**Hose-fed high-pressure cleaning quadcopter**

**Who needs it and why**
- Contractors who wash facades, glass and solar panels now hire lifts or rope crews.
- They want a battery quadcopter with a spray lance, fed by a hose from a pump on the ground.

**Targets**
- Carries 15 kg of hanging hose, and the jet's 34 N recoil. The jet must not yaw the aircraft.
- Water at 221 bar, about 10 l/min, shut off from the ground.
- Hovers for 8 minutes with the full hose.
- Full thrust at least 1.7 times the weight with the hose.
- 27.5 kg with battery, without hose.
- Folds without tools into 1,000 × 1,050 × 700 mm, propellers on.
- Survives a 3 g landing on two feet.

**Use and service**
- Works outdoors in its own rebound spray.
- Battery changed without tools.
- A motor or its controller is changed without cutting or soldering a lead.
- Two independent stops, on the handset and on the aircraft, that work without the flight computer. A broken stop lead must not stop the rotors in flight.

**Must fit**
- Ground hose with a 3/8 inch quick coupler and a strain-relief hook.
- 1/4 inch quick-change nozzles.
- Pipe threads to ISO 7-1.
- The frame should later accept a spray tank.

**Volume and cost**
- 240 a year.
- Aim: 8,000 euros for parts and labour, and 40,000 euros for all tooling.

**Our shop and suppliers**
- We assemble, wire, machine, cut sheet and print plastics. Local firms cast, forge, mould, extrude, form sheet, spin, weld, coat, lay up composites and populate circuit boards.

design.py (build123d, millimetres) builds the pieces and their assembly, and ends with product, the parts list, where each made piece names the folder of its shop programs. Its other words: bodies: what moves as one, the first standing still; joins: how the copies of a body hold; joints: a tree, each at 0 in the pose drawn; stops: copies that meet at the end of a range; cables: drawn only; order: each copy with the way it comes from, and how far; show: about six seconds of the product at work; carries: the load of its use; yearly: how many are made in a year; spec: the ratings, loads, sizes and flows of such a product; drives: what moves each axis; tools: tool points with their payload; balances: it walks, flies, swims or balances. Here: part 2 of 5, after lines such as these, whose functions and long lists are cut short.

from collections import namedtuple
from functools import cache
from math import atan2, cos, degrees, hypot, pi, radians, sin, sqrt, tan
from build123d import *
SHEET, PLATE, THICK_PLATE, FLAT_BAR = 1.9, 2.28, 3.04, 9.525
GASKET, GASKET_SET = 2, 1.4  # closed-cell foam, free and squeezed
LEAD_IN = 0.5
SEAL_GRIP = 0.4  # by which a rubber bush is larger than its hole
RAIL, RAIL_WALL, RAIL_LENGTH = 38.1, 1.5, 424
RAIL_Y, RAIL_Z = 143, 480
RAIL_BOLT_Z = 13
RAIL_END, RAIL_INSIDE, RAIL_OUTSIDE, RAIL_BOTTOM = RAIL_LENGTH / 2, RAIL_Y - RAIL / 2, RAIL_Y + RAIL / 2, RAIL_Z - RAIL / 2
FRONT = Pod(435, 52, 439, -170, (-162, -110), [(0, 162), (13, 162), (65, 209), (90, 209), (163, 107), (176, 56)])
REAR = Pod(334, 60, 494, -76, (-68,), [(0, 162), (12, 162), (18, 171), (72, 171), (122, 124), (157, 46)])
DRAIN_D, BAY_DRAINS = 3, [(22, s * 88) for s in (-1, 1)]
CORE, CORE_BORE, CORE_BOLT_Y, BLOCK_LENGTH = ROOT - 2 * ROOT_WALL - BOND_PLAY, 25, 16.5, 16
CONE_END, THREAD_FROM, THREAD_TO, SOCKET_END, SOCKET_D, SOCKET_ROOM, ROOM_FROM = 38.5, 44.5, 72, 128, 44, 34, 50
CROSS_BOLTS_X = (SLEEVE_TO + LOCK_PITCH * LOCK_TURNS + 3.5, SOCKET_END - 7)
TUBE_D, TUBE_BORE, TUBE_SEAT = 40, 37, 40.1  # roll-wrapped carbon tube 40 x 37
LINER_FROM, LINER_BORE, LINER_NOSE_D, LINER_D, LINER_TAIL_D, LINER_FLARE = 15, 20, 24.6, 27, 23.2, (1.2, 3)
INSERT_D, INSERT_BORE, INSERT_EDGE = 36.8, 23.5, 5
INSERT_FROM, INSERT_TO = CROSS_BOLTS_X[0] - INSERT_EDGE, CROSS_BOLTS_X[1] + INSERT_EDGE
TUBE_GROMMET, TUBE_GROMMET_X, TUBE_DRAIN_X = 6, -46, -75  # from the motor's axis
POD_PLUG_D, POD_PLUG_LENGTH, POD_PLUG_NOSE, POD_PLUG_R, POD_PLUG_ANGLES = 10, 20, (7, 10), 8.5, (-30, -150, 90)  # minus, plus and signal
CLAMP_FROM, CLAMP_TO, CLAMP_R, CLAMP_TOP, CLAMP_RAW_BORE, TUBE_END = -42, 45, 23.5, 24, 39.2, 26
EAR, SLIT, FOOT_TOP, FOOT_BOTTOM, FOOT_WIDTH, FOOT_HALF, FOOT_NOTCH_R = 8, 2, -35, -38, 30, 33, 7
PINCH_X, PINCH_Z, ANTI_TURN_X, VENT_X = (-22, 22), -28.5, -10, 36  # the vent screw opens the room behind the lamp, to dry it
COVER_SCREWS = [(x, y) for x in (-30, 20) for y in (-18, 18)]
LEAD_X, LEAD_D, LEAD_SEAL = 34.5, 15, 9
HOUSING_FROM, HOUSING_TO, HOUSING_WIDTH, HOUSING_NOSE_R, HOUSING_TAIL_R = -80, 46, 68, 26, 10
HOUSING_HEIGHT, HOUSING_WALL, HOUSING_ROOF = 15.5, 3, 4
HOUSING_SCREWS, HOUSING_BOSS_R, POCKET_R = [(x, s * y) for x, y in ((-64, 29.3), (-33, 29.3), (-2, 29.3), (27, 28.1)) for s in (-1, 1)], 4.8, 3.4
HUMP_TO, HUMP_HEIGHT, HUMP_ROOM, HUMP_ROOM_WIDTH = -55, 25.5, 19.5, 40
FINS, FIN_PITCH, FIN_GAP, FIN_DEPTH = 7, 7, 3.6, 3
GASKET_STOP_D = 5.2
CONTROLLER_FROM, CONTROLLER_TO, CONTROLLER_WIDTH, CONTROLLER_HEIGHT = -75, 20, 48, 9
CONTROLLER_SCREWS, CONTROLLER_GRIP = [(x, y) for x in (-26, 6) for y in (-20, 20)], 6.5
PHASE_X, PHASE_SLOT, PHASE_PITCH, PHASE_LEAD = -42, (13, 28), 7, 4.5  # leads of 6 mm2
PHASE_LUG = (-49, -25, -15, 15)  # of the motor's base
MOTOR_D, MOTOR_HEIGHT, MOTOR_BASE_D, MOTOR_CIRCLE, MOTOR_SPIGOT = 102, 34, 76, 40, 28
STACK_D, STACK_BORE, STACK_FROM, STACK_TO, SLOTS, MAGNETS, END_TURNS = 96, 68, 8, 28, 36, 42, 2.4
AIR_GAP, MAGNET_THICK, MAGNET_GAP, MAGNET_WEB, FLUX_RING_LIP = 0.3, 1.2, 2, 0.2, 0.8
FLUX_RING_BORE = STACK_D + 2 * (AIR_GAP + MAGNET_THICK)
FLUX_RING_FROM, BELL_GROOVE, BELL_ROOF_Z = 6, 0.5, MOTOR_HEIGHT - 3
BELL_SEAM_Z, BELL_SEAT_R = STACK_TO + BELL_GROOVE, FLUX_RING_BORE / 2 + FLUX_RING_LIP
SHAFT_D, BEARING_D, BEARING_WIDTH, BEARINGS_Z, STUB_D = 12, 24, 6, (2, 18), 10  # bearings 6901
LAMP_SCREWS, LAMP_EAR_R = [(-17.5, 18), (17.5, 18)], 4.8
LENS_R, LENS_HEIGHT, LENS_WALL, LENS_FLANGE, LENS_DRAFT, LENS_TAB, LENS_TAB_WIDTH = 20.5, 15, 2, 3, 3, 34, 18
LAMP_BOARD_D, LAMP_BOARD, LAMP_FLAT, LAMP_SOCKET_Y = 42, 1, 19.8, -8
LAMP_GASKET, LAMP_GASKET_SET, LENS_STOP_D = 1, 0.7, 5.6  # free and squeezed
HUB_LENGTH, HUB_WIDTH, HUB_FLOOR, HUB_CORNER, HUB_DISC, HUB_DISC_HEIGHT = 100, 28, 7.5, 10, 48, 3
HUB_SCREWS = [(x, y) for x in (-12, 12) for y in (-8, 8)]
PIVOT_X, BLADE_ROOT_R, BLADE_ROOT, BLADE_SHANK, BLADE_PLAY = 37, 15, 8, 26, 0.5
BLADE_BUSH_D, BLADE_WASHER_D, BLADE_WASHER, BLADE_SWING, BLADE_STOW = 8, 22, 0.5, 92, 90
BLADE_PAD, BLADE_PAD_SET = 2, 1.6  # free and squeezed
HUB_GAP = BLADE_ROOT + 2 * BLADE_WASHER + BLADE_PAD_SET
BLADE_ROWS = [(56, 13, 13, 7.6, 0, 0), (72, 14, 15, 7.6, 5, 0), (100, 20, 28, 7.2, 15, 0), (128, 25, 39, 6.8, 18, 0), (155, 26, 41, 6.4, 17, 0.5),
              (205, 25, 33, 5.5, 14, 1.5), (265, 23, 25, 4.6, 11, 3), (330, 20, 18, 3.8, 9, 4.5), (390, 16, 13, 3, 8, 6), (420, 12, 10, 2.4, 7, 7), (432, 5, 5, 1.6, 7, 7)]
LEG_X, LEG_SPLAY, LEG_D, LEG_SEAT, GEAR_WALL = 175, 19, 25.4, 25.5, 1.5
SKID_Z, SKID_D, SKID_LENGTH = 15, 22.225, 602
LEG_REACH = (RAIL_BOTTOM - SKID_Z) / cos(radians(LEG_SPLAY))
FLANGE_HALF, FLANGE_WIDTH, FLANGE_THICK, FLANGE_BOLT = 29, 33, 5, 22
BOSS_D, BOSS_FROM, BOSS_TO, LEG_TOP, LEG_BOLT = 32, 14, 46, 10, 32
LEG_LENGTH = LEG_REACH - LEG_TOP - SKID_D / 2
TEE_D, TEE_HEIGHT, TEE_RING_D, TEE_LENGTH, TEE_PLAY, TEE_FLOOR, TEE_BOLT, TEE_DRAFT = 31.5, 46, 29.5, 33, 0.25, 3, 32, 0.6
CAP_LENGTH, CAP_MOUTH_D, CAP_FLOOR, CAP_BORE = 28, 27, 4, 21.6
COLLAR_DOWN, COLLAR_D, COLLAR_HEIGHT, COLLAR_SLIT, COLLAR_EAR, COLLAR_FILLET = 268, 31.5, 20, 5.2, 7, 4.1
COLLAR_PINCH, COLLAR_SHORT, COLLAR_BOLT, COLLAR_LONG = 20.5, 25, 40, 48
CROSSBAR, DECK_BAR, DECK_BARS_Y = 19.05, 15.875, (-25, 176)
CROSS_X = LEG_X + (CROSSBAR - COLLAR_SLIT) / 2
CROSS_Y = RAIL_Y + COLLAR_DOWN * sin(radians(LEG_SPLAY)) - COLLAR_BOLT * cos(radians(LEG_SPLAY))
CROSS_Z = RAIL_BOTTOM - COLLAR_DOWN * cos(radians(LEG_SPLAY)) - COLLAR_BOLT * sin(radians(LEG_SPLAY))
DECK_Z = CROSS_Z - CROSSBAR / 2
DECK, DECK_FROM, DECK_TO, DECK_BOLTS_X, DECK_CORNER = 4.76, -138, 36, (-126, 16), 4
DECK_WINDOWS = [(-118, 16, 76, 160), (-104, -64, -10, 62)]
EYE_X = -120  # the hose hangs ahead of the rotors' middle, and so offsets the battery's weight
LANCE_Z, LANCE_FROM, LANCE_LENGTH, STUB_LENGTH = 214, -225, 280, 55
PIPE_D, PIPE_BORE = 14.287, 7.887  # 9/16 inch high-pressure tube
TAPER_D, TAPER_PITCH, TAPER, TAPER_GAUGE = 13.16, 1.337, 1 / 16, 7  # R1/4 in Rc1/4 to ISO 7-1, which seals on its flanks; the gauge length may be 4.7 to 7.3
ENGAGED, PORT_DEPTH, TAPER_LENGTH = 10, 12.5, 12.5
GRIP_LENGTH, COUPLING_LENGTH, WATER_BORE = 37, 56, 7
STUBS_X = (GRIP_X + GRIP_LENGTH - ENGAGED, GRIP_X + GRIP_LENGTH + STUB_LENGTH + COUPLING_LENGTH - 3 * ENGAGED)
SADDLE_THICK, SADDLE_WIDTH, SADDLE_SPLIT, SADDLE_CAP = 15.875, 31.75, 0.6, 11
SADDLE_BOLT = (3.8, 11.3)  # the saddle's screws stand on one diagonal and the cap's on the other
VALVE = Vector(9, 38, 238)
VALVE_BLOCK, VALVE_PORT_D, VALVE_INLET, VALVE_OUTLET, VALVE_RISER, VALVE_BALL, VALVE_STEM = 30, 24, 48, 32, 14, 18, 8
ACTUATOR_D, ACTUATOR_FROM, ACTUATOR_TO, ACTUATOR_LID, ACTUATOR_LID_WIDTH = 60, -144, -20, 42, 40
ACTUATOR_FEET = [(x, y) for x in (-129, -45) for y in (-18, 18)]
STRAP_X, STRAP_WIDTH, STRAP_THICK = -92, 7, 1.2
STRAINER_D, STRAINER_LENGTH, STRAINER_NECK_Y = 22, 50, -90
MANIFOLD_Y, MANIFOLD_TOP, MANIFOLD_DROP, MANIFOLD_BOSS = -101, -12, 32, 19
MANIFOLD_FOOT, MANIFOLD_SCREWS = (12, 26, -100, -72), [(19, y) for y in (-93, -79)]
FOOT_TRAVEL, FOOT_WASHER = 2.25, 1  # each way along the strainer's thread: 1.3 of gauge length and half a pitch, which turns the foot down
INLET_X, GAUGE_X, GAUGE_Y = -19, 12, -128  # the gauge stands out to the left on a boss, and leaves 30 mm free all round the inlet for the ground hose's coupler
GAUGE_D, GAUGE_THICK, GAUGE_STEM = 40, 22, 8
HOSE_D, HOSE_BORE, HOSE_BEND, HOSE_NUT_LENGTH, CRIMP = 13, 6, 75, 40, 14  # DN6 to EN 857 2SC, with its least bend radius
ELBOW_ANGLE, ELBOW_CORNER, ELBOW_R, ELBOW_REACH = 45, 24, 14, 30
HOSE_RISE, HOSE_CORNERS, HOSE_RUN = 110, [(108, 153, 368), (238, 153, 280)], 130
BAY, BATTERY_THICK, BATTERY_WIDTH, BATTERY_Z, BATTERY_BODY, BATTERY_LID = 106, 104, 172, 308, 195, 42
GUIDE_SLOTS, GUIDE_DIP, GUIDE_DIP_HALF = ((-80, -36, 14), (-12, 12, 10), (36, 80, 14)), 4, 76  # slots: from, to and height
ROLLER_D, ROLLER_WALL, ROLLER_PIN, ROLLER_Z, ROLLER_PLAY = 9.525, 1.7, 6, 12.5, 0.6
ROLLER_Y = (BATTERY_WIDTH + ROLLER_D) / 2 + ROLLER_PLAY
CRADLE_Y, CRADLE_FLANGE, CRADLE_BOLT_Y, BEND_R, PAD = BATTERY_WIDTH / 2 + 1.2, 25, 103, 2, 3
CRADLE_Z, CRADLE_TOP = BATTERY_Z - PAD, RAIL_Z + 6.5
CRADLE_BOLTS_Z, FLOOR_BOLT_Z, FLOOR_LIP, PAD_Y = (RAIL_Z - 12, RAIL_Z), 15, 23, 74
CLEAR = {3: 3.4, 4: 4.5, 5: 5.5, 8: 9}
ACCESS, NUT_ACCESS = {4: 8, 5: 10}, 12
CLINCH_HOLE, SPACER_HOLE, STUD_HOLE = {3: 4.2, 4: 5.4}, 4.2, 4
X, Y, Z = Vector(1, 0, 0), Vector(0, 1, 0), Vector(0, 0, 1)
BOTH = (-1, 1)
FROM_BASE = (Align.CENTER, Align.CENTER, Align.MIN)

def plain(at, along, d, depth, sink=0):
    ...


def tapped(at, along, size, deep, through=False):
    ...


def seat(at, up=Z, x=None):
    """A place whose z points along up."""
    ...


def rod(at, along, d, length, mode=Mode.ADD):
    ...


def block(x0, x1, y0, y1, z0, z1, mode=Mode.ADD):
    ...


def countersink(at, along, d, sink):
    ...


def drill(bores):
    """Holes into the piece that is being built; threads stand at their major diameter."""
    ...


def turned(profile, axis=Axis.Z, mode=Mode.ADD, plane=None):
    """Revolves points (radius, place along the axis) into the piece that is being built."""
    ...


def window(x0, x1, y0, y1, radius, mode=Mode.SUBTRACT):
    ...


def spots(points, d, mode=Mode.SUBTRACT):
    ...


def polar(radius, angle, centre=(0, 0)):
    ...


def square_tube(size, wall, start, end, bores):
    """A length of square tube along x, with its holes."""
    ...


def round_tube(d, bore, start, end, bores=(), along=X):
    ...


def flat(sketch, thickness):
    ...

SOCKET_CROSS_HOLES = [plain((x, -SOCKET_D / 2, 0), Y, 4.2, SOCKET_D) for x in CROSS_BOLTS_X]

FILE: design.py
def arm_tube(pod):
    """It drains on its underside, ahead of the grommet."""
    holes = [*SOCKET_CROSS_HOLES, plain((pod.reach + ANTI_TURN_X, TUBE_D / 2, 0), -Y, 4.2, 4), plain((pod.reach + TUBE_DRAIN_X, 0, -TUBE_D / 2), Z, DRAIN_D, 4)]
    return round_tube(TUBE_D, TUBE_BORE, THREAD_TO, pod.reach + TUBE_END, holes)


@cache
def make_front_arm_tube():
    return arm_tube(FRONT)


@cache
def make_rear_arm_tube():
    return arm_tube(REAR)


INSERT_HOLES = [tapped((x, s * INSERT_D / 2, 0), Y * -s, 4, (INSERT_D - INSERT_BORE) / 2 + LEAD_IN, True) for x in CROSS_BOLTS_X for s in BOTH]


@cache
def make_tube_insert():
    """Bonded into the arm tube: the cross bolts end in it from both sides, and leave the cable way free."""
    with BuildPart() as insert:
        add(round_tube(INSERT_D, INSERT_BORE, INSERT_FROM, INSERT_TO))
        chamfer(insert.edges().filter_by(GeomType.CIRCLE), LEAD_IN)
        drill(INSERT_HOLES)
    return insert.part


LINER_SEAT, LINER_SHOULDER = ROOM_FROM + 0.2, INSERT_FROM - 0.4
LINER_NOSE = [(LINER_NOSE_D / 2 - 0.3, LINER_FROM), (LINER_NOSE_D / 2, LINER_FROM + 0.3), (LINER_NOSE_D / 2, LINER_SEAT - (CORE_BORE - LINER_NOSE_D) / 2), (LINER_D / 2, LINER_SEAT + (LINER_D - CORE_BORE) / 2)]
LINER_TAIL = [(LINER_TAIL_D / 2, INSERT_TO), (LINER_TAIL_D / 2, LINER_SHOULDER), (LINER_D / 2, LINER_SHOULDER)]
LINER_MOUTHS = [[(LINER_BORE / 2 + LINER_FLARE[0], end), (LINER_BORE / 2, end + way * LINER_FLARE[1])] for end, way in ((LINER_FROM, 1), (INSERT_TO, -1))]


@cache
def make_cable_liner():
    """The conduit slides in it, and is kept from between the half noses. It lies trapped between the socket's cone and the tube insert."""
    with BuildPart() as liner:
        turned([*LINER_NOSE, *LINER_TAIL[::-1], *LINER_MOUTHS[1], *LINER_MOUTHS[0][::-1]], Axis.X)
    return liner.part


POD_PLUG_PLACES = [polar(POD_PLUG_R, angle) for angle in POD_PLUG_ANGLES]


@cache
def make_tube_grommet():
    """Shuts the tube, and holds the three connectors of the motor pod."""
    with BuildPart() as grommet:
        with BuildSketch():
            Circle((TUBE_BORE + SEAL_GRIP) / 2)
            spots(POD_PLUG_PLACES, POD_PLUG_D - SEAL_GRIP)
        extrude(amount=TUBE_GROMMET)
    return grommet.part


# ---------------------------------------------------------------- motor pods

def clamp_section():
    """The extruded section: y across, z up."""
    with BuildSketch() as section:
        Circle(CLAMP_R)
        Rectangle(2 * CLAMP_R, CLAMP_TOP, align=(Align.CENTER, Align.MIN))
        Rectangle(2 * EAR, -FOOT_TOP, align=(Align.CENTER, Align.MAX))
        with Locations((0, FOOT_TOP)):
            Rectangle(FOOT_WIDTH, FOOT_TOP - FOOT_BOTTOM, align=(Align.CENTER, Align.MAX))
        fillet([v for v in section.vertices() if abs(v.Y) > 1], 1)
        Circle(CLAMP_RAW_BORE / 2, mode=Mode.SUBTRACT)
    return section.sketch


FOOT_NOTCH_Z = -CLAMP_R - 0.2
CLAMP_TOP_HOLES = [*(tapped((x, y, CLAMP_TOP), -Z, 4, 8.2) for x, y in COVER_SCREWS), plain((LEAD_X, 0, CLAMP_TOP), -Z, LEAD_D, 9)]
CLAMP_END_HOLES = [tapped((CLAMP_TO, y, z), -X, 3, 6) for y, z in LAMP_SCREWS]
CLAMP_PINCH_HOLES = [plain((x, -EAR, PINCH_Z), Y, CLEAR[4], EAR) for x in PINCH_X]
CLAMP_SIDE_HOLES = [*(tapped((x, EAR, PINCH_Z), -Y, 4, EAR, True) for x in PINCH_X), *(tapped((x, CLAMP_R, 0), -Y, 4, 6, True) for x in (ANTI_TURN_X, VENT_X))]


@cache
def make_motor_clamp():
    with BuildPart() as clamp:
        with BuildSketch(Plane.YZ.offset(CLAMP_FROM)):
            add(clamp_section())
        extrude(amount=CLAMP_TO - CLAMP_FROM)
        drill([plain((CLAMP_FROM, 0, 0), X, TUBE_SEAT, TUBE_END - CLAMP_FROM, TUBE_SEAT + 2 * LEAD_IN)])
        with BuildSketch(Plane.XZ):
            window(FOOT_HALF, FOOT_HALF + 40, FOOT_NOTCH_Z - 40, FOOT_NOTCH_Z, FOOT_NOTCH_R, Mode.ADD)
            window(-FOOT_HALF - 40, -FOOT_HALF, FOOT_NOTCH_Z - 40, FOOT_NOTCH_Z, FOOT_NOTCH_R, Mode.ADD)
        extrude(amount=FOOT_WIDTH, both=True, mode=Mode.SUBTRACT)
        block(CLAMP_FROM, CLAMP_TO, -SLIT / 2, SLIT / 2, FOOT_BOTTOM, 0, Mode.SUBTRACT)
        drill(CLAMP_TOP_HOLES + CLAMP_END_HOLES + CLAMP_PINCH_HOLES + CLAMP_SIDE_HOLES)
    return clamp.part


def housing_outline():
    with BuildSketch() as outline:
        with Locations((HOUSING_FROM, 0)):
            Rectangle(HOUSING_TO - HOUSING_FROM, HOUSING_WIDTH, align=(Align.MIN, Align.CENTER))
        fillet(outline.vertices().group_by(Axis.X)[-1], HOUSING_NOSE_R)
        fillet(outline.vertices().group_by(Axis.X)[0], HOUSING_TAIL_R)
    return outline.sketch


def housing_pocket():
    """The room that a cutter leaves inside the wall and round the screws' bosses."""
    with BuildSketch() as pocket:
        add(housing_outline())
        offset(amount=-HOUSING_WALL - POCKET_R)
        spots(HOUSING_SCREWS, 2 * (HOUSING_BOSS_R + POCKET_R))
        offset(amount=POCKET_R)
    return pocket.sketch


@cache
def make_controller_cover():
    with BuildPart() as cover:
        with BuildSketch():
            add(housing_outline())
            spots(COVER_SCREWS, CLEAR[4])
            spots(HOUSING_SCREWS, CLEAR[3])
            spots([(LEAD_X, 0)], LEAD_D)
        extrude(amount=THICK_PLATE)
    return cover.part


@cache
def make_housing_gasket():
    with BuildPart() as gasket:
        with BuildSketch():
            add(housing_outline())
            add(housing_pocket(), mode=Mode.SUBTRACT)
            spots(HOUSING_SCREWS, GASKET_STOP_D + 0.2)
        extrude(amount=GASKET)
    return gasket.part


HOUSING_ROOM = HOUSING_HEIGHT - HOUSING_ROOF
MOTOR_SCREWS = [polar(MOTOR_CIRCLE / 2, a) for a in (45, 135, 225, 315)]
HOUSING_RIM_HOLES = [tapped((x, y, -GASKET_SET), Z, 3, 8) for x, y in HOUSING_SCREWS]
HOUSING_MOTOR_HOLES = [plain((x, y, HOUSING_ROOM), Z, CLEAR[4], HOUSING_ROOF, 9.2) for x, y in MOTOR_SCREWS]
HOUSING_ROOF_HOLES = [tapped((x, y, HOUSING_ROOM), Z, 3, HOUSING_ROOF, True) for x, y in CONTROLLER_SCREWS]
PHASE_WINDOW = (PHASE_X - PHASE_SLOT[0] / 2, PHASE_X + PHASE_SLOT[0] / 2, -PHASE_SLOT[1] / 2, PHASE_SLOT[1] / 2)
HUMP_POCKET = (HOUSING_FROM + HOUSING_WALL + 1, HUMP_TO - HOUSING_WALL, -HUMP_ROOM_WIDTH / 2, HUMP_ROOM_WIDTH / 2)
SPIGOT_SEAT = plain((0, 0, HOUSING_HEIGHT), -Z, MOTOR_SPIGOT + 0.1, 1.5)


@cache
def make_controller_housing():
    """Carries the motor, and cools the speed controller that is screwed under its roof. It stands on eight pads, which set the gasket's squeeze."""
    with BuildPart() as housing:
        extrude(housing_outline(), HUMP_HEIGHT)
        for x, y in HOUSING_SCREWS:
            rod((x, y, 0), -Z, GASKET_STOP_D, GASKET_SET)
        block(HUMP_TO, HOUSING_TO, -HOUSING_WIDTH, HOUSING_WIDTH, HOUSING_HEIGHT, HUMP_HEIGHT, Mode.SUBTRACT)
        extrude(housing_pocket(), HOUSING_ROOM, dir=Z, mode=Mode.SUBTRACT)
        with BuildSketch():
            window(*HUMP_POCKET, POCKET_R, Mode.ADD)
            window(*PHASE_WINDOW, POCKET_R, Mode.ADD)
        extrude(amount=HUMP_ROOM, mode=Mode.SUBTRACT)
        with BuildSketch(Plane.XY.offset(HUMP_HEIGHT)):
            with GridLocations(0, FIN_PITCH, 1, FINS):
                Rectangle(-3 * HOUSING_FROM, FIN_GAP)
        extrude(amount=-FIN_DEPTH, mode=Mode.SUBTRACT)
        drill([*HOUSING_RIM_HOLES, *HOUSING_MOTOR_HOLES, *HOUSING_ROOF_HOLES, SPIGOT_SEAT])
    return housing.part


@cache
def make_speed_controller():
    """A potted unit; z = 0 is the face that lies on the housing's roof, and has the socket for the motor's plug."""
    with BuildPart() as unit:
        with BuildSketch():
            window(CONTROLLER_FROM, CONTROLLER_TO, -CONTROLLER_WIDTH / 2, CONTROLLER_WIDTH / 2, 3, Mode.ADD)
        extrude(amount=-CONTROLLER_HEIGHT)
        for x in (-70.5, -63):
            rod((x, -15, 2.5), Y, 7.4, 30)
        with BuildSketch(), Locations(Location((PHASE_X, 0), 90)):
            add(keyed(PHASE_CONNECTOR, SOCKET_WALL))
        extrude(amount=-PHASE_CONNECTOR.nose, mode=Mode.SUBTRACT)
        drill([plain((x, y, 0), -Z, CLEAR[3], CONTROLLER_HEIGHT) for x, y in CONTROLLER_SCREWS])
        drill([plain((x, y, -CONTROLLER_GRIP), -Z, 6.4, CONTROLLER_HEIGHT) for x, y in CONTROLLER_SCREWS])
    return unit.part


@cache
def make_phase_bush():
    """Seals the motor's plug in the housing's roof."""
    with BuildPart() as bush:
        with BuildSketch():
            RectangleRounded(PHASE_SLOT[1] + 0.4, PHASE_SLOT[0] + 0.4, POCKET_R + 0.2)
            add(keyed(PHASE_CONNECTOR, 0.1), mode=Mode.SUBTRACT)
        extrude(amount=HOUSING_ROOF)
    return bush.part


MOTOR_BASE_HOLES = [tapped((x, y, 0), Z, 4, 7.5) for x, y in MOTOR_SCREWS]
BELL_HOLES = [tapped((x, y, MOTOR_HEIGHT), -Z, 4, MOTOR_HEIGHT - BEARINGS_Z[1] - BEARING_WIDTH, True) for x, y in HUB_SCREWS]


@cache
def make_motor_carrier():
    """The motor's base, with the bearing tube and the spokes that hold the stator. Its plug is potted into a lug, which takes the push of mating."""
    top, seat_r, shoulder = BEARINGS_Z[1] + BEARING_WIDTH, BEARING_D / 2, BEARINGS_Z[0] + BEARING_WIDTH
    with BuildPart() as carrier:
        turned([(seat_r, -1.2), (MOTOR_SPIGOT / 2, -1.2), (MOTOR_SPIGOT / 2, 0), (MOTOR_BASE_D / 2, 0), (MOTOR_BASE_D / 2 + 3, 3), (MOTOR_BASE_D / 2 + 3, 4), (24.5, 4), (24.5, 10), (15, 10), (15, top),
                (seat_r, top), (seat_r, BEARINGS_Z[1]), (seat_r - 1.5, BEARINGS_Z[1]), (seat_r - 1.5, shoulder), (seat_r, shoulder)])
        with BuildSketch(Plane.XY.offset(STACK_FROM)):
            Circle(STACK_BORE / 2)
            Circle(STACK_BORE / 2 - 2, mode=Mode.SUBTRACT)
            with PolarLocations(23.5, 6, 30):
                Rectangle(19, 3)
        extrude(amount=top - STACK_FROM)
        with BuildSketch():
            window(*PHASE_LUG, 3, Mode.ADD)
        extrude(amount=4)
        with BuildSketch(), Locations(Location((PHASE_X, 0), 90)):
            add(keyed(PHASE_CONNECTOR, 0))
        extrude(amount=PHASE_CONNECTOR.plug - HOUSING_ROOF, mode=Mode.SUBTRACT)
        drill([*MOTOR_BASE_HOLES, *(plain((PHASE_X, n * PHASE_PITCH, 0), Z, PHASE_LEAD, 4) for n in (-1, 0, 1))])
    return carrier.part


@cache
def make_motor_stack():
    with BuildPart() as stack:
        with BuildSketch(Plane.XY.offset(STACK_FROM)):
            Circle(STACK_D / 2)
            with PolarLocations(0, SLOTS):
                Polygon((37, -1.6), (46.5, -2.4), (46.5, -0.8), (49, -0.8), (49, 0.8), (46.5, 0.8), (46.5, 2.4), (37, 1.6), align=None, mode=Mode.SUBTRACT)
            Circle(STACK_BORE / 2, mode=Mode.SUBTRACT)
        extrude(amount=STACK_TO - STACK_FROM)
    return stack.part


@cache
def make_motor_winding():
    with BuildPart() as winding:
        with BuildSketch(Plane.XY.offset(STACK_FROM)):
            with PolarLocations(0, SLOTS):
                Polygon((37.4, -1.6), (46, -2.3), (46, 2.3), (37.4, 1.6), align=None)
        extrude(amount=STACK_TO - STACK_FROM)
        for z, way in ((STACK_FROM, -1), (STACK_TO, 1)):
            turned([(37, z), (46.4, z), (45.4, z + way * END_TURNS), (38, z + way * END_TURNS)])
    return winding.part


@cache
def make_motor_magnets():
    with BuildPart() as ring:
        with BuildSketch(Plane.XY.offset(STACK_FROM)):
            Circle(FLUX_RING_BORE / 2)
            Circle(STACK_D / 2 + AIR_GAP, mode=Mode.SUBTRACT)
            with PolarLocations(STACK_D / 2, MAGNETS):
                Rectangle(FLUX_RING_BORE - STACK_D - 2 * MAGNET_WEB, MAGNET_GAP, mode=Mode.SUBTRACT)
        extrude(amount=STACK_TO - STACK_FROM)
    return ring.part


@cache
def make_motor_flux_ring():
    """The soft steel sleeve that closes the magnets' circuit. Its lip is bonded into the bell, and the seam lies in the groove."""
    r, inside = MOTOR_D / 2, FLUX_RING_BORE / 2
    with BuildPart() as ring:
        turned([(inside, FLUX_RING_FROM), (r, FLUX_RING_FROM), (r, STACK_TO), (r - BELL_GROOVE, BELL_SEAM_Z), (BELL_SEAT_R, BELL_SEAM_Z), (BELL_SEAT_R, BELL_ROOF_Z), (inside, BELL_ROOF_Z)])
    return ring.part


@cache
def make_motor_bell():
    r, top = MOTOR_D / 2, BEARINGS_Z[1] + BEARING_WIDTH
    with BuildPart() as bell:
        turned([(SHAFT_D / 2, top + 0.6), (18.5, top + 0.6), (18.5, BELL_ROOF_Z), (BELL_SEAT_R, BELL_ROOF_Z), (BELL_SEAT_R, BELL_SEAM_Z), (r - BELL_GROOVE, BELL_SEAM_Z), (r, BELL_SEAM_Z + BELL_GROOVE),
                (r, MOTOR_HEIGHT - 2), (r - 3, MOTOR_HEIGHT), (SHAFT_D / 2, MOTOR_HEIGHT)])
        drill(BELL_HOLES)
    return bell.part


@cache
def make_motor_shaft():
    """With its retaining screw below and the hub's spigot above."""
    r, low, top = SHAFT_D / 2, BEARINGS_Z[0] - 0.5, BEARINGS_Z[1] + BEARING_WIDTH
    with BuildPart() as shaft:
        turned([(0, -0.6), (7.8, -0.6), (7.8, low), (r, low), (r, top), (7.8, top), (7.8, top + 0.6), (r, top + 0.6), (r, MOTOR_HEIGHT), (STUB_D / 2 - 0.02, MOTOR_HEIGHT),
                (STUB_D / 2 - 0.02, MOTOR_HEIGHT + 4.5), (STUB_D / 2 - LEAD_IN, MOTOR_HEIGHT + 5), (0, MOTOR_HEIGHT + 5)])
    return shaft.part


@cache
def make_ring(bore, outside, width):
    return round_tube(outside, bore, 0, width, along=Z)


def lamp_flange():
    with BuildSketch() as flange:
        Circle(CLAMP_R)
        spots(LAMP_SCREWS, 2 * LAMP_EAR_R, Mode.ADD)
        fillet([v for v in flange.vertices() if v.Y > 5 and abs(hypot(v.X, v.Y) - CLAMP_R) < 0.01], 2)
    return flange.sketch


@cache
def make_lamp_gasket():
    """Self-adhesive closed-cell foam over the back of lens and board: the lamp is tight though the clamp is slit."""
    with BuildPart() as gasket:
        with BuildSketch():
            add(lamp_flange())
            with Locations((0, LAMP_SOCKET_Y)):
                RectangleRounded(LAMP_CONNECTOR.width + 1.6, LAMP_CONNECTOR.thick + 1.6, 1, mode=Mode.SUBTRACT)
            spots(LAMP_SCREWS, LENS_STOP_D + 0.2)
        extrude(amount=LAMP_GASKET)
    return gasket.part


def lamp_board_outline(play=0):
    """A flat keys the board in the lens."""
    with BuildSketch() as outline:
        Circle(LAMP_BOARD_D / 2 + play)
        with Locations((0, -LAMP_FLAT - play)):
            Rectangle(LAMP_BOARD_D, 5, align=(Align.CENTER, Align.MAX), mode=Mode.SUBTRACT)
    return outline.sketch


@cache
def make_lamp_lens():
    lean, inside = (LENS_HEIGHT - LENS_FLANGE) * tan(radians(LENS_DRAFT)), LENS_R - LENS_WALL
    with BuildPart() as lens:
        with BuildSketch():
            add(lamp_flange())
            window(-LENS_TAB_WIDTH / 2, LENS_TAB_WIDTH / 2, -LENS_TAB, 0, 5, Mode.ADD)
        extrude(amount=LENS_FLANGE)
        for x, y in LAMP_SCREWS:
            rod((x, y, 0), -Z, LENS_STOP_D, LAMP_GASKET_SET)
        drill([plain((x, y, LENS_FLANGE), -Z, CLEAR[3], LENS_FLANGE + LAMP_GASKET_SET) for x, y in LAMP_SCREWS])
        turned([(0, LENS_FLANGE), (LENS_R, LENS_FLANGE), (LENS_R - lean, LENS_HEIGHT), (0, LENS_HEIGHT)])
        fillet(lens.edges().sort_by(Axis.Z)[-1], 4)
        fillet([e for e in lens.edges().filter_by(GeomType.CIRCLE) if abs(e.radius - LENS_R) < 0.01], 1)
        extrude(lamp_board_outline(0.15), LAMP_BOARD, dir=Z, mode=Mode.SUBTRACT)
        turned([(0, LAMP_BOARD), (inside, LAMP_BOARD), (inside - lean, LENS_HEIGHT - LENS_WALL), (0, LENS_HEIGHT - LENS_WALL)], mode=Mode.SUBTRACT)
        fillet([e for e in lens.edges() if abs(e.center().Z - LENS_HEIGHT + LENS_WALL) < 0.01 and e.length > 50], 2)
    return lens.part


@cache
def make_lamp_board():
    return flat(lamp_board_outline(), LAMP_BOARD)


# ---------------------------------------------------------------- propellers

HUB_HEIGHT, HUB_POST = HUB_FLOOR + HUB_GAP, PIVOT_X - BLADE_ROOT_R - BLADE_PLAY
HUB_HOLES = [plain((x, y, HUB_HEIGHT), -Z, 4.2, HUB_HEIGHT) for x, y in HUB_SCREWS]
HUB_PIVOT_HOLES = [tapped((s * PIVOT_X, 0, HUB_FLOOR), -Z, 5, HUB_FLOOR, True) for s in BOTH]
HUB_BORE = plain((0, 0, HUB_HEIGHT), -Z, STUB_D, HUB_HEIGHT)


@cache
def make_hub():
    with BuildPart() as hub:
        with BuildSketch() as foot:
            RectangleRounded(HUB_LENGTH, HUB_WIDTH, HUB_CORNER)
            Circle(HUB_DISC / 2)
            fillet([v for v in foot.vertices() if abs(v.X) < HUB_DISC / 2], 6.5)
        extrude(amount=HUB_DISC_HEIGHT)
        with BuildSketch():
            RectangleRounded(HUB_LENGTH, HUB_WIDTH, HUB_CORNER)
        extrude(amount=HUB_FLOOR)
        block(-HUB_POST, HUB_POST, -HUB_WIDTH / 2, HUB_WIDTH / 2, HUB_FLOOR, HUB_HEIGHT)
        drill([*HUB_HOLES, *HUB_PIVOT_HOLES, HUB_BORE])
        countersink((0, 0, 0), Z, STUB_D, STUB_D + 2 * LEAD_IN)
    return hub.part


CAP_PIVOT_HOLES = [plain((s * PIVOT_X, 0, THICK_PLATE), -Z, 5.1, THICK_PLATE) for s in BOTH]


@cache
def make_hub_cap():
    with BuildPart() as cap:
        with BuildSketch():
            RectangleRounded(HUB_LENGTH, HUB_WIDTH, HUB_CORNER)
            spots(HUB_SCREWS, 4.3)
        extrude(amount=THICK_PLATE)
        drill(CAP_PIVOT_HOLES)
    return cap.part


BLADE_BUSH_BORE, BLADE_WASHER_BORE = 5.1, BLADE_BUSH_D + 0.2
BLADE_BUSH_PROFILE = [(BLADE_BUSH_D / 2 - 0.35, HUB_GAP), (BLADE_BUSH_D / 2 - 0.03, HUB_GAP - 0.4), (BLADE_BUSH_D / 2 - 0.03, 0)]


@cache
def make_blade_bush():
    with BuildPart() as bush:
        turned([(BLADE_BUSH_BORE / 2, HUB_GAP), *BLADE_BUSH_PROFILE, (BLADE_BUSH_BORE / 2, 0)])
    return bush.part


@cache
def make_blade_pad():
    """Presses the blade between its washers, while the screw pulls the cap tight on the bush."""
    return round_tube(BLADE_WASHER_D, BLADE_WASHER_BORE, 0, BLADE_PAD, along=Z)


@cache
def make_blade(hand):
    """Along x from its pivot; hand 1 turns anticlockwise, seen from above."""
    with BuildPart() as blade:
        for radius, lead, trail, thick, twist, droop in BLADE_ROWS:
            turns = [2 * pi * k / 14 for k in range(14)]
            foil = [Vector(lead - (lead + trail) * (1 - cos(a)) / 2, thick / 2 * sin(a) * (1 + 0.45 * cos(a) * min(twist / 7, 1))).rotate(Axis.Z, twist) for a in turns]
            with BuildSketch(Plane.YZ.offset(radius - PIVOT_X)):
                with BuildLine():
                    add(Edge.make_spline([Vector(hand * p.X, p.Y - droop) for p in foil], periodic=True, parameters=list(range(15))))
                make_face()
        loft()
        with BuildSketch():
            Circle(BLADE_ROOT_R)
            Rectangle(BLADE_SHANK, 2 * BLADE_ROOT_R, align=(Align.MIN, Align.CENTER))
            Circle(BLADE_BUSH_D / 2, mode=Mode.SUBTRACT)
        extrude(amount=BLADE_ROOT / 2, both=True)
    return blade.part


# ---------------------------------------------------------------- landing gear

UPRIGHT = Z.rotate(Axis.X, -LEG_SPLAY)  # plumb, as seen from a leg
FLANGE_HOLES = [plain((s * FLANGE_BOLT, 0, 0), -UPRIGHT, CLEAR[5], FLANGE_THICK) for s in BOTH]
BOSS_HOLE = plain((0, BOSS_D / 2, -LEG_BOLT), -Y, 4.2, BOSS_D)
LEG_BORE = plain((0, 0, -BOSS_TO), Z, LEG_SEAT, BOSS_TO - LEG_TOP, LEG_SEAT + 2 * LEAD_IN)


@cache
def make_leg_socket():
    """Its origin lies in the face that bears on the rail."""
    with BuildPart() as socket:
        block(-FLANGE_HALF, FLANGE_HALF, -FLANGE_WIDTH / 2, FLANGE_WIDTH / 2, -BOSS_FROM, BOSS_FROM)
        split(bisect_by=Plane((0, 0, 0), z_dir=UPRIGHT), keep=Keep.BOTTOM)
        with BuildSketch(Plane(UPRIGHT * -FLANGE_THICK, X, UPRIGHT)):
            with GridLocations(FLANGE_WIDTH + FLANGE_HALF, 0, 2, 1):
                Rectangle(FLANGE_HALF, 2 * FLANGE_WIDTH)
        extrude(amount=-BOSS_TO, mode=Mode.SUBTRACT)
        rod((0, 0, -BOSS_FROM), -Z, BOSS_D, BOSS_TO - BOSS_FROM)
        drill([LEG_BORE, BOSS_HOLE, *FLANGE_HOLES])
    return socket.part


LEG_HOLES = [plain((0, LEG_D / 2, -z), -Y, 4.2, LEG_D) for z in (LEG_BOLT, LEG_REACH - TEE_BOLT)]
SKID_HOLES = [plain((s * LEG_X, SKID_D / 2, 0), -Y, 4.2, SKID_D) for s in BOTH]


@cache
def make_leg():
    return round_tube(LEG_D, LEG_D - 2 * GEAR_WALL, -LEG_TOP - LEG_LENGTH, -LEG_TOP, LEG_HOLES, Z)


@cache
def make_skid():
    return round_tube(SKID_D, SKID_D - 2 * GEAR_WALL, -SKID_LENGTH / 2, SKID_LENGTH / 2, SKID_HOLES)


COLLAR_FACE = COLLAR_SLIT / 2 + COLLAR_EAR
COLLAR_HOLES = [plain((COLLAR_FACE, -COLLAR_PINCH, 0), -X, CLEAR[4], COLLAR_EAR + 1), tapped((-COLLAR_FACE, -COLLAR_PINCH, 0), X, 4, COLLAR_EAR + 1, True),
                tapped((-COLLAR_FACE, -COLLAR_BOLT, 0), X, 5, COLLAR_EAR + 1, True)]

def collar_outline():
    with BuildSketch() as outline:
        Circle(COLLAR_D / 2)
        Polygon((-COLLAR_FACE, 0), (-COLLAR_FACE, -COLLAR_LONG), (-COLLAR_SLIT / 2, -COLLAR_LONG), (-COLLAR_SLIT / 2, -COLLAR_SHORT), (COLLAR_FACE, -COLLAR_SHORT), (COLLAR_FACE, 0), align=None)
        fillet([v for v in outline.vertices() if abs(abs(v.X) - COLLAR_FACE) < 0.01 and -COLLAR_D / 2 < v.Y < 0], COLLAR_FILLET)
    return outline.sketch


@cache
def make_leg_collar():
    """A slit clamp; its long ear carries the crossbar."""
    with BuildPart() as collar:
        extrude(collar_outline(), COLLAR_HEIGHT / 2, both=True)
        drill([plain((0, 0, COLLAR_HEIGHT / 2), -Z, LEG_SEAT, COLLAR_HEIGHT, LEG_SEAT + 2 * LEAD_IN)])
        block(-COLLAR_SLIT / 2, COLLAR_SLIT / 2, -COLLAR_LONG, 0, -COLLAR_HEIGHT, COLLAR_HEIGHT, Mode.SUBTRACT)
        drill(COLLAR_HOLES)
    return collar.part


@cache
def tee_solid():
    with BuildPart() as tee:
        rod((-TEE_LENGTH / 2, 0, 0), X, TEE_RING_D, TEE_LENGTH)
        turned([(0, -4), (TEE_RING_D / 2 - 1.5, -4), (TEE_RING_D / 2 - 0.2, 4.5), (TEE_D / 2, 9), (TEE_D / 2, TEE_HEIGHT), (0, TEE_HEIGHT)])
    return tee.part


def tee_cores(out=0):
    """The two cores for the skid and the one for the leg, reaching out beyond the tee."""
    lean, skid, leg, half = tan(radians(TEE_DRAFT)), (SKID_D + TEE_PLAY) / 2, (LEG_D + TEE_PLAY) / 2, TEE_LENGTH / 2
    cores = []
    for s in BOTH:
        with BuildPart() as core:
            turned([(0, 0), (skid, 0), (skid + (half + out) * lean, s * (half + out)), (0, s * (half + out))], Axis.X)
        cores.append(core.part)
    with BuildPart() as core:
        turned([(0, TEE_FLOOR), (leg - 0.05, TEE_FLOOR), (leg - 0.05 + (TEE_HEIGHT + out - TEE_FLOOR) * lean, TEE_HEIGHT + out), (0, TEE_HEIGHT + out)])
        add(cores, mode=Mode.SUBTRACT)
    return [*cores, core.part]


TEE_HOLES = [plain((0, TEE_D / 2, z), -Y, 4.2, TEE_D) for z in (0, TEE_BOLT)]


@cache
def make_tee(drilled=True):
    with BuildPart() as tee:
        add(tee_solid())
        add(tee_cores(1), mode=Mode.SUBTRACT)
        drill(TEE_HOLES if drilled else [])
    return tee.part


@cache
def make_skid_cap():
    """z = 0 is the skid's end."""
    depth = CAP_LENGTH - CAP_FLOOR
    with BuildPart() as cap:
        turned([(0, 0), (CAP_BORE / 2, 0), (CAP_BORE / 2, 1 - depth), (CAP_BORE / 2 + 0.7, -depth), (CAP_MOUTH_D / 2, -depth), (SKID_Z, 0), (SKID_Z - 0.2, CAP_FLOOR), (0, CAP_FLOOR)])
        fillet(cap.edges().sort_by(Axis.Z)[-1], 2.5)
    return cap.part


# ---------------------------------------------------------------- payload frame and water parts

def far_wall(at, along, tube, size, access):
    """A screw that bears on a tube's far wall, and the hole in the near wall that it goes in by."""
    return [plain(at, along, access, 2 * GEAR_WALL), plain(at, along, CLEAR[size], tube)]


CROSSBAR_HOLES = [  # along x as made; it lies across the aircraft, either way round
    *(b for s in BOTH for b in far_wall((s * CROSS_Y, -CROSSBAR / 2, 0), Y, CROSSBAR, 5, ACCESS[5])),
    *(b for s in BOTH for y in DECK_BARS_Y for b in far_wall((s * y, 0, CROSSBAR / 2), -Z, CROSSBAR, 4, NUT_ACCESS)),
    *(b for s in BOTH for b in far_wall((s * SADDLE_BOLT[1], -s * SADDLE_BOLT[0], -CROSSBAR / 2), Z, CROSSBAR, 4, ACCESS[4])),
]
CROSSBAR_HALF, DECK_BAR_HALF = round(CROSS_Y + 9), round(CROSS_X + 10)
DECK_BAR_HOLES = [b for x in (-CROSS_X, *DECK_BOLTS_X, CROSS_X) for b in far_wall((x, 0, -DECK_BAR / 2), Z, DECK_BAR, 4, ACCESS[4])]
DECK_BOLTS = [(x, y) for x in DECK_BOLTS_X for y in DECK_BARS_Y]
ACTUATOR_SCREWS, FOOT_SCREWS = ([(VALVE.X + x, VALVE.Y + y) for x, y in points] for points in (ACTUATOR_FEET, MANIFOLD_SCREWS))


@cache
def make_crossbar():
    return square_tube(CROSSBAR, GEAR_WALL, -CROSSBAR_HALF, CROSSBAR_HALF, CROSSBAR_HOLES)


@cache
def make_deck_bar():
    return square_tube(DECK_BAR, GEAR_WALL, -DECK_BAR_HALF, DECK_BAR_HALF, DECK_BAR_HOLES)


@cache
def make_deck():
    """An ear at its left edge carries the strainer's head, in slots: the foot is screwed down where the taper thread has come tight."""
    left, right, ear_x, ear_y = DECK_BARS_Y[0] - DECK_BAR / 2, DECK_BARS_Y[1] + DECK_BAR / 2, VALVE.X + MANIFOLD_FOOT[0] - 1, VALVE.Y + MANIFOLD_FOOT[2] - FOOT_TRAVEL - 1
    with BuildPart() as deck:
        with BuildSketch() as plan:
            Polygon((DECK_FROM, left), (ear_x, left), (ear_x, ear_y), (DECK_TO, ear_y), (DECK_TO, right), (DECK_FROM, right), align=None)
            fillet(plan.vertices(), DECK_CORNER)
            for corners in DECK_WINDOWS:
                window(*corners, 8)
            spots(DECK_BOLTS, CLEAR[4])
            spots(ACTUATOR_SCREWS, CLEAR[5])
            with Locations(*FOOT_SCREWS):
                SlotCenterToCenter(2 * FOOT_TRAVEL, CLEAR[5], rotation=90, mode=Mode.SUBTRACT)
            spots([(EYE_X, 0)], CLEAR[8])
        extrude(amount=DECK)
    return deck.part


SADDLE_HEIGHT = LANCE_Z - CROSS_Z - CROSSBAR / 2
SADDLE_HOLES = [tapped((k * s * SADDLE_BOLT[0], s * SADDLE_BOLT[1], -SADDLE_HEIGHT), Z, 4, SADDLE_HEIGHT - SADDLE_SPLIT, True) for k in (1, -1) for s in BOTH]
SADDLE_CAP_HOLES = [plain((-s * SADDLE_BOLT[0], s * SADDLE_BOLT[1], SADDLE_CAP), -Z, CLEAR[4], SADDLE_CAP - SADDLE_SPLIT) for s in BOTH]


def half_clamp(z0, z1, bores):
    """z = 0 is the lance's axis."""
    with BuildPart() as half:
        with BuildSketch(Plane.YZ):
            window(-SADDLE_WIDTH / 2, SADDLE_WIDTH / 2, z0, z1, 1, Mode.ADD)
            Circle(PIPE_D / 2, mode=Mode.SUBTRACT)
        extrude(amount=SADDLE_THICK / 2, both=True)
        drill(bores)
    return half.part


@cache
def make_lance_saddle():
    return half_clamp(-SADDLE_HEIGHT, -SADDLE_SPLIT, SADDLE_HOLES)


@cache
def make_lance_cap():
    return half_clamp(SADDLE_SPLIT, SADDLE_CAP, SADDLE_CAP_HOLES)


def taper_radius(from_tip):
    return (TAPER_D + (from_tip - TAPER_GAUGE) * TAPER) / 2


def pipe_end():
    """One threaded end of a pipe, from its tip."""
    return [(taper_radius(0) - 1, 0), (taper_radius(1), 1), (taper_radius(TAPER_LENGTH), TAPER_LENGTH), (PIPE_D / 2, TAPER_LENGTH + 0.4)]


def threaded_pipe(length):
    with BuildPart() as pipe:
        turned([(PIPE_BORE / 2, 0), *pipe_end(), *((r, length - z) for r, z in pipe_end()[::-1]), (PIPE_BORE / 2, length)])
    return pipe.part


@cache
def make_lance():
    return threaded_pipe(LANCE_LENGTH)


@cache
def make_lance_stub():
    return threaded_pipe(STUB_LENGTH)


def hexagon(at, along, flats, length):
    with BuildSketch(Plane(Vector(at), z_dir=along)) as section:
        RegularPolygon(flats / 2, 6, major_radius=False)
    extrude(section.sketch, length)


def nipple(at, along, length=ENGAGED, mode=Mode.ADD):
    """An R1/4 end on the piece that is being built."""
    with Locations(seat(at, along)):
        Cone(taper_radius(ENGAGED), taper_radius(ENGAGED - length), length, align=FROM_BASE, mode=mode)


def port(at, along):
    """An Rc1/4 socket, deep enough for the taper to wedge before its tip bottoms."""
    nipple(at, along, PORT_DEPTH, Mode.SUBTRACT)


@cache
def make_lance_grip():
    with BuildPart() as grip:
        turned([(WATER_BORE / 2, 0), (12, 0), (14, 2), (14, GRIP_LENGTH - 2), (12, GRIP_LENGTH), (WATER_BORE / 2, GRIP_LENGTH)])
        with BuildSketch():
            with PolarLocations(16, 10):
                Circle(3)
        extrude(amount=GRIP_LENGTH, mode=Mode.SUBTRACT)
        port((0, 0, 0), Z)
        port((0, 0, GRIP_LENGTH), -Z)
    return grip.part


QUICK_D, QUICK_DEPTH, COUPLER_LENGTH = 11.8, 17, 35  # 1/4 inch quick plug


@cache
def make_coupler():
    """Its thread opens at z = 0, its mouth at the other end."""
    with BuildPart() as coupler:
        hexagon((0, 0, 0), Z, 17, 12)
        turned([(0, 12), (8.5, 12), (8.5, 19), (11, 19.5), (11, 24), (10, 25), (10, 29), (11, 30), (11, COUPLER_LENGTH), (0, COUPLER_LENGTH)])
        port((0, 0, 0), Z)
        drill([plain((0, 0, 0), Z, WATER_BORE, COUPLER_LENGTH), plain((0, 0, COUPLER_LENGTH), -Z, QUICK_D, QUICK_DEPTH)])
    return coupler.part


@cache
def make_quick_plug():
    """Its thread opens at z = 0."""
    neck = COUPLING_LENGTH - COUPLER_LENGTH
    with BuildPart() as plug:
        hexagon((0, 0, 0), Z, 17, neck - 5)
        rod((0, 0, 0), Z, QUICK_D, neck + QUICK_DEPTH)
        port((0, 0, 0), Z)
        drill([plain((0, 0, 0), Z, WATER_BORE, COUPLING_LENGTH)])
    return plug.part


NOZZLE_TIP, ORIFICE = 14, 1.1


@cache
def make_nozzle():
    """z = 0 is the coupler's mouth."""
    with BuildPart() as nozzle:
        turned([(WATER_BORE / 2, -QUICK_DEPTH), (QUICK_D / 2, -QUICK_DEPTH), (QUICK_D / 2, 2), (7, 2), (10.5, NOZZLE_TIP - 3), (10.5, NOZZLE_TIP), (8.5, NOZZLE_TIP), (4, 8),
                (ORIFICE / 2, 8), (ORIFICE / 2, 6), (WATER_BORE / 2, 2)])
    return nozzle.part


@cache
def make_valve_body():
    """The origin is the ball's centre; water enters from -y and leaves upward through an M22 x 1.5 nipple."""
    half = VALVE_BLOCK / 2
    with BuildPart() as body:
        Box(VALVE_BLOCK, VALVE_BLOCK, VALVE_BLOCK)
        chamfer(body.edges().filter_by(Axis.X), 2.5)
        rod((-half, 0, 0), -X, 36, -ACTUATOR_TO - half)
        rod((0, -VALVE_INLET, 0), Y, VALVE_PORT_D - 1, VALVE_INLET + VALVE_OUTLET)
        rod((0, VALVE_OUTLET, -VALVE_RISER), Z, VALVE_PORT_D + 1, 2 * VALVE_RISER)
        rod((0, VALVE_OUTLET, VALVE_RISER), Z, 22, 12)
        rod((0, -39, 2), -X, 11, 18)  # relief valve
        hexagon((-18, -39, 2), -X, 15, 20)
        Sphere(VALVE_BALL / 2 + 0.02, mode=Mode.SUBTRACT)
        port((0, -VALVE_INLET, 0), Y)
        drill([plain((0, -VALVE_INLET, 0), Y, WATER_BORE, VALVE_INLET + VALVE_OUTLET), plain((0, VALVE_OUTLET, -5), Z, WATER_BORE + 1, 2 * VALVE_RISER + 5), plain((0, 0, 0), -X, VALVE_STEM + 0.04, -ACTUATOR_TO)])
    return body.part


@cache
def make_valve_ball():
    """Drawn shut, with its stem and the actuator's output shaft."""
    with BuildPart() as ball:
        Sphere(VALVE_BALL / 2)
        rod((0, 0, 0), -X, VALVE_STEM, -ACTUATOR_TO + 0.1)
        rod((ACTUATOR_TO - 0.1, 0, 0), -X, 16, 14)
        drill([plain((0, 0, -VALVE_BALL), Z, WATER_BORE, 2 * VALVE_BALL)])
    return ball.part


ACTUATOR_FOOT_Z = DECK_Z + DECK - VALVE.Z
ACTUATOR_HOLES = [tapped((x, y, ACTUATOR_FOOT_Z), Z, 5, 11) for x, y in ACTUATOR_FEET]


@cache
def make_valve_actuator():
    r = ACTUATOR_D / 2
    with BuildPart() as case:
        turned([(0, ACTUATOR_FROM), (r - 3, ACTUATOR_FROM), (r, ACTUATOR_FROM + 3), (r, -72), (r - 1, -72), (r - 1, -70), (r, -70), (r, ACTUATOR_TO - 6), (r - 6, ACTUATOR_TO), (0, ACTUATOR_TO)], Axis.X)
        block(ACTUATOR_FROM + 2, -32, 1 - ACTUATOR_LID_WIDTH / 2, ACTUATOR_LID_WIDTH / 2 - 1, 0, r + 1)
        for x in sorted({x for x, _ in ACTUATOR_FEET}):
            block(x - 8, x + 8, -24, 24, ACTUATOR_FOOT_Z, -10)
        drill([plain((ACTUATOR_TO, 0, 0), -X, 16.06, 14.2), *ACTUATOR_HOLES])
    return case.part


@cache
def make_actuator_lid():
    with BuildPart() as lid:
        block(ACTUATOR_FROM, -30, -ACTUATOR_LID_WIDTH / 2, ACTUATOR_LID_WIDTH / 2, ACTUATOR_D / 2 + 1, ACTUATOR_LID)
        fillet(lid.edges().filter_by(Axis.X).group_by(Axis.Z)[-1], 3)
    return lid.part


@cache
def make_cable_strap():
    with BuildPart() as strap:  # it ties a lead to the actuator's lid; that lead is drawn over it
        with BuildSketch(Plane.YZ) as loop:
            Circle(ACTUATOR_D / 2 + STRAP_THICK)
            a = ACTUATOR_LID_WIDTH / 2 - 3, ACTUATOR_LID - 3
            reach, bearing = hypot(*a), degrees(atan2(a[1], a[0]))
            touch = bearing - degrees(atan2(sqrt(reach ** 2 - (ACTUATOR_D / 2 - 3) ** 2), ACTUATOR_D / 2 - 3))
            side = [polar(ACTUATOR_D / 2 + STRAP_THICK, touch), polar(3 + STRAP_THICK, touch, a), (a[0], ACTUATOR_LID + STRAP_THICK)]
            Polygon(*side, *((-y, z) for y, z in reversed(side)), align=None)
            spots([a, (-a[0], a[1])], 2 * (3 + STRAP_THICK), Mode.ADD)
            add(offset(loop.sketch_local, amount=-STRAP_THICK, mode=Mode.PRIVATE), mode=Mode.SUBTRACT)
        extrude(amount=STRAP_WIDTH / 2, both=True)
    return strap.part


@cache
def make_strainer():
    """In the valve's frame."""
    with BuildPart() as strainer:
        rod((0, -VALVE_INLET, 0), -Y, STRAINER_D, STRAINER_LENGTH)
        chamfer(strainer.edges().sort_by(Axis.Y)[0], 2)
        nipple((0, -VALVE_INLET, 0), Y)
        rod((0, STRAINER_NECK_Y, 0), -Z, 12, -MANIFOLD_TOP)
        drill([plain((0, ENGAGED - VALVE_INLET, 0), -Y, WATER_BORE, ENGAGED + 6), plain((0, -VALVE_INLET - 5, 0), -Y, 13, STRAINER_LENGTH - 8),
               plain((0, STRAINER_NECK_Y, 0), -Z, WATER_BORE, -MANIFOLD_TOP)])
    return strainer.part


GAUGE_Z = (MANIFOLD_TOP - MANIFOLD_DROP) / 2
MANIFOLD_HOLES = [tapped((x, y, ACTUATOR_FOOT_Z), Z, 5, 11) for x, y in MANIFOLD_SCREWS]


@cache
def make_manifold():
    """In the valve's frame: it carries the inlet and the gauge, and its foot takes the ground hose's pull to the deck."""
    gallery = MANIFOLD_TOP - 6
    with BuildPart() as manifold:
        with BuildSketch(Plane.XY.offset(MANIFOLD_TOP)):
            window(INLET_X - 10, MANIFOLD_FOOT[1], MANIFOLD_Y - 10, MANIFOLD_Y + 10, 4, Mode.ADD)
            window(-8, MANIFOLD_FOOT[1], MANIFOLD_Y, STRAINER_NECK_Y + 8, 4, Mode.ADD)
        extrude(amount=-MANIFOLD_DROP - MANIFOLD_TOP)
        with BuildSketch(Plane.XY.offset(ACTUATOR_FOOT_Z)):
            window(*MANIFOLD_FOOT, 4, Mode.ADD)
        extrude(amount=-MANIFOLD_DROP - ACTUATOR_FOOT_Z + 2)
        rod((GAUGE_X, GAUGE_Y, GAUGE_Z), Y, MANIFOLD_BOSS, MANIFOLD_Y - GAUGE_Y)
        port((INLET_X, MANIFOLD_Y, -MANIFOLD_DROP), Z)
        port((GAUGE_X, GAUGE_Y, GAUGE_Z), Y)
        drill([plain((INLET_X, MANIFOLD_Y, -MANIFOLD_DROP), Z, WATER_BORE, 17), plain((INLET_X, MANIFOLD_Y, gallery), X, 5.5, GAUGE_X - INLET_X + 1),
               plain((0, MANIFOLD_Y, gallery), Y, 5, STRAINER_NECK_Y - MANIFOLD_Y), plain((0, STRAINER_NECK_Y, MANIFOLD_TOP), -Z, WATER_BORE, 9.5),
               plain((GAUGE_X, GAUGE_Y, GAUGE_Z), Y, 6, MANIFOLD_Y - GAUGE_Y + 2), *MANIFOLD_HOLES])
    return manifold.part


INLET_LENGTH = 31


@cache
def make_inlet_plug():
    """3/8 inch quick plug for the ground hose; z = 0 is the mouth of its port."""
    with BuildPart() as plug:
        hexagon((0, 0, 1.5), Z, 17, 6.5)
        turned([(0, 0), (taper_radius(ENGAGED), 0), (taper_radius(ENGAGED), 2), (7.4, 2), (7.4, 15), (6, 16.5), (6, 18.5), (7.4, 20), (7.4, INLET_LENGTH - 1), (6.4, INLET_LENGTH), (0, INLET_LENGTH)])
        nipple((0, 0, 0), -Z)
        drill([plain((0, 0, -ENGAGED), Z, WATER_BORE, ENGAGED + INLET_LENGTH)])
    return plug.part


@cache
def make_gauge():
    """Its stem is at its back; z = 0 is the mouth of its port."""
    face = GAUGE_STEM + GAUGE_THICK
    with BuildPart() as gauge:
        rod((0, 0, GAUGE_STEM), Z, GAUGE_D, GAUGE_THICK)
        fillet(gauge.edges().filter_by(GeomType.CIRCLE), 2)
        block(-7, 7, -7, 7, 1.5, GAUGE_STEM)
        rod((0, 0, 0), Z, 2 * taper_radius(ENGAGED), 1.5)
        nipple((0, 0, 0), -Z)
        drill([plain((0, 0, face), -Z, GAUGE_D - 7, 2), plain((0, 0, -ENGAGED), Z, 3, ENGAGED)])
        with BuildSketch(Plane.XY.offset(face - 2)):
            Circle(2.5)
            with Locations(Rot(0, 0, 45)):
                Rectangle(14, 1.2, align=(Align.MIN, Align.CENTER))
            with PolarLocations(14.5, 9, -45, 270, endpoint=True):
                Rectangle(3, 0.8)
        extrude(amount=0.8)
    return gauge.part


HOSE_START = VALVE + Vector(0, VALVE_OUTLET, VALVE_RISER + HOSE_NUT_LENGTH)
FERRULE_X = STUBS_X[1] + STUB_LENGTH - ENGAGED
HOSE_OUT = X.rotate(Axis.Z, ELBOW_ANGLE)
HOSE_END = Vector(FERRULE_X + ELBOW_CORNER, 0, LANCE_Z) + HOSE_OUT * ELBOW_REACH


def bent_tube(corners, radius, d, bore):
    """A tube that starts along z, into the piece that is being built."""
    with BuildLine() as way:
        FilletPolyline(*corners, radius=radius)
    with BuildSketch(Plane.XY.offset(Vector(corners[0]).Z)) as section:
        Circle(d / 2)
        Circle(bore / 2, mode=Mode.SUBTRACT)
    sweep(section.sketch, way.wire())


@cache
def make_hose():
    """From its start at the valve. It leaves both crimps straight, and passes clear of the cradle and the leg."""
    corners = [HOSE_START - Z * CRIMP, HOSE_START + Z * HOSE_RISE, *HOSE_CORNERS, HOSE_END + HOSE_OUT * HOSE_RUN, HOSE_END - HOSE_OUT * CRIMP]
    with BuildPart() as hose:
        bent_tube([Vector(corner) - HOSE_START for corner in corners], HOSE_BEND, HOSE_D, HOSE_BORE)
    return hose.part


@cache
def make_hose_nut():
    with BuildPart() as nut:
        turned([(11, 0), (14, 0), (14, 24), (12.5, 26), (12, HOSE_NUT_LENGTH - 2), (9, HOSE_NUT_LENGTH), (HOSE_BORE / 2, HOSE_NUT_LENGTH), (HOSE_BORE / 2, 12), (11, 12)])
        with BuildSketch():
            with PolarLocations(16.2, 10):
                Circle(3)
        extrude(amount=26, mode=Mode.SUBTRACT)
        drill([plain((0, 0, HOSE_NUT_LENGTH), -Z, HOSE_D, CRIMP)])
    return nut.part


@cache
def make_hose_ferrule():
    """A swivelling elbow; its thread opens at z = 0."""
    out = Z.rotate(Axis.Y, ELBOW_ANGLE)
    mouth = Z * ELBOW_CORNER + out * ELBOW_REACH
    with BuildPart() as ferrule:
        hexagon((0, 0, 0), Z, 17, 15)
        drill([plain((0, 0, 0), Z, HOSE_BORE, 15)])
        port((0, 0, 0), Z)
        bent_tube([Z * 15, Z * ELBOW_CORNER, mouth - out * (CRIMP + 4)], ELBOW_R, 11, HOSE_BORE)
        rod(mouth, -out, HOSE_D + 3, CRIMP + 4)
        drill([plain(mouth, -out, HOSE_BORE, CRIMP + 4), plain(mouth, -out, HOSE_D, CRIMP)])
    return ferrule.part


@cache
def make_eye_nut():
    with BuildPart() as eye:  # DIN 582 M8
        Cylinder(10, 9, align=FROM_BASE)
        with Locations(seat((0, 0, 19), Y)):
            Torus(14, 4)
        drill([plain((0, 0, 0), Z, 8, 10)])
    return eye.part


# ---------------------------------------------------------------- battery bay

GUIDE_END_HOLES = [tapped((0, s * RAIL_INSIDE, z * RAIL_BOLT_Z), Y * -s, 4, 9) for s in BOTH for z in BOTH]
GUIDE_HOLES = [plain((-FLAT_BAR / 2, s * CRADLE_BOLT_Y, z - RAIL_Z), X, CLEAR[4], FLAT_BAR) for s in BOTH for z in CRADLE_BOLTS_Z]
GUIDE_PIN_HOLES = [plain((-FLAT_BAR / 2, s * ROLLER_Y, ROLLER_Z), X, CLEAR[3], FLAT_BAR) for s in BOTH]
GUIDE_COUNTERBORES = [b._replace(d=6.5, depth=3.5) for b in GUIDE_PIN_HOLES]


@cache
def make_battery_guide():
    """The battery slides on its +x face; its top edge dips between the rollers' bearings."""
    with BuildPart() as guide:
        with BuildSketch(Plane.YZ):
            Rectangle(2 * RAIL_INSIDE, RAIL)
            for y0, y1, height in GUIDE_SLOTS:
                with Locations(((y0 + y1) / 2, 0)):
                    SlotOverall(y1 - y0, height, mode=Mode.SUBTRACT)
            with Locations((0, RAIL / 2)):
                Rectangle(2 * GUIDE_DIP_HALF, 2 * GUIDE_DIP, mode=Mode.SUBTRACT)
        extrude(amount=FLAT_BAR / 2, both=True)
        drill(GUIDE_END_HOLES + GUIDE_HOLES + GUIDE_PIN_HOLES + GUIDE_COUNTERBORES)
    return guide.part


ROLLER_PIN_HOLES = [tapped((0, 0, s * BAY / 2), Z * -s, 3, 7.5) for s in BOTH]
ROLLER_LENGTH, ROLLER_PIN_D = BAY - ROLLER_PLAY, ROLLER_PIN - 0.1


@cache
def make_roller_pin():
    with BuildPart() as pin:
        Cylinder(ROLLER_PIN_D / 2, BAY)
        chamfer(pin.edges().filter_by(GeomType.CIRCLE), 0.3)
        drill(ROLLER_PIN_HOLES)
    return pin.part


@cache
def make_roller():
    return round_tube(ROLLER_D, ROLLER_D - 2 * ROLLER_WALL, -ROLLER_LENGTH / 2, ROLLER_LENGTH / 2, along=Z)


CRADLE_FOOT = BEND_R + 0.5
CRADLE_HEIGHT = CRADLE_TOP - CRADLE_Z - CRADLE_FOOT
CRADLE_NUT_HOLES = [plain((s * BAY / 2, CRADLE_BOLT_Y - CRADLE_Y, z), X * -s, CLINCH_HOLE[4], SHEET) for s in BOTH for z in (FLOOR_BOLT_Z, *(z - CRADLE_Z for z in CRADLE_BOLTS_Z))]
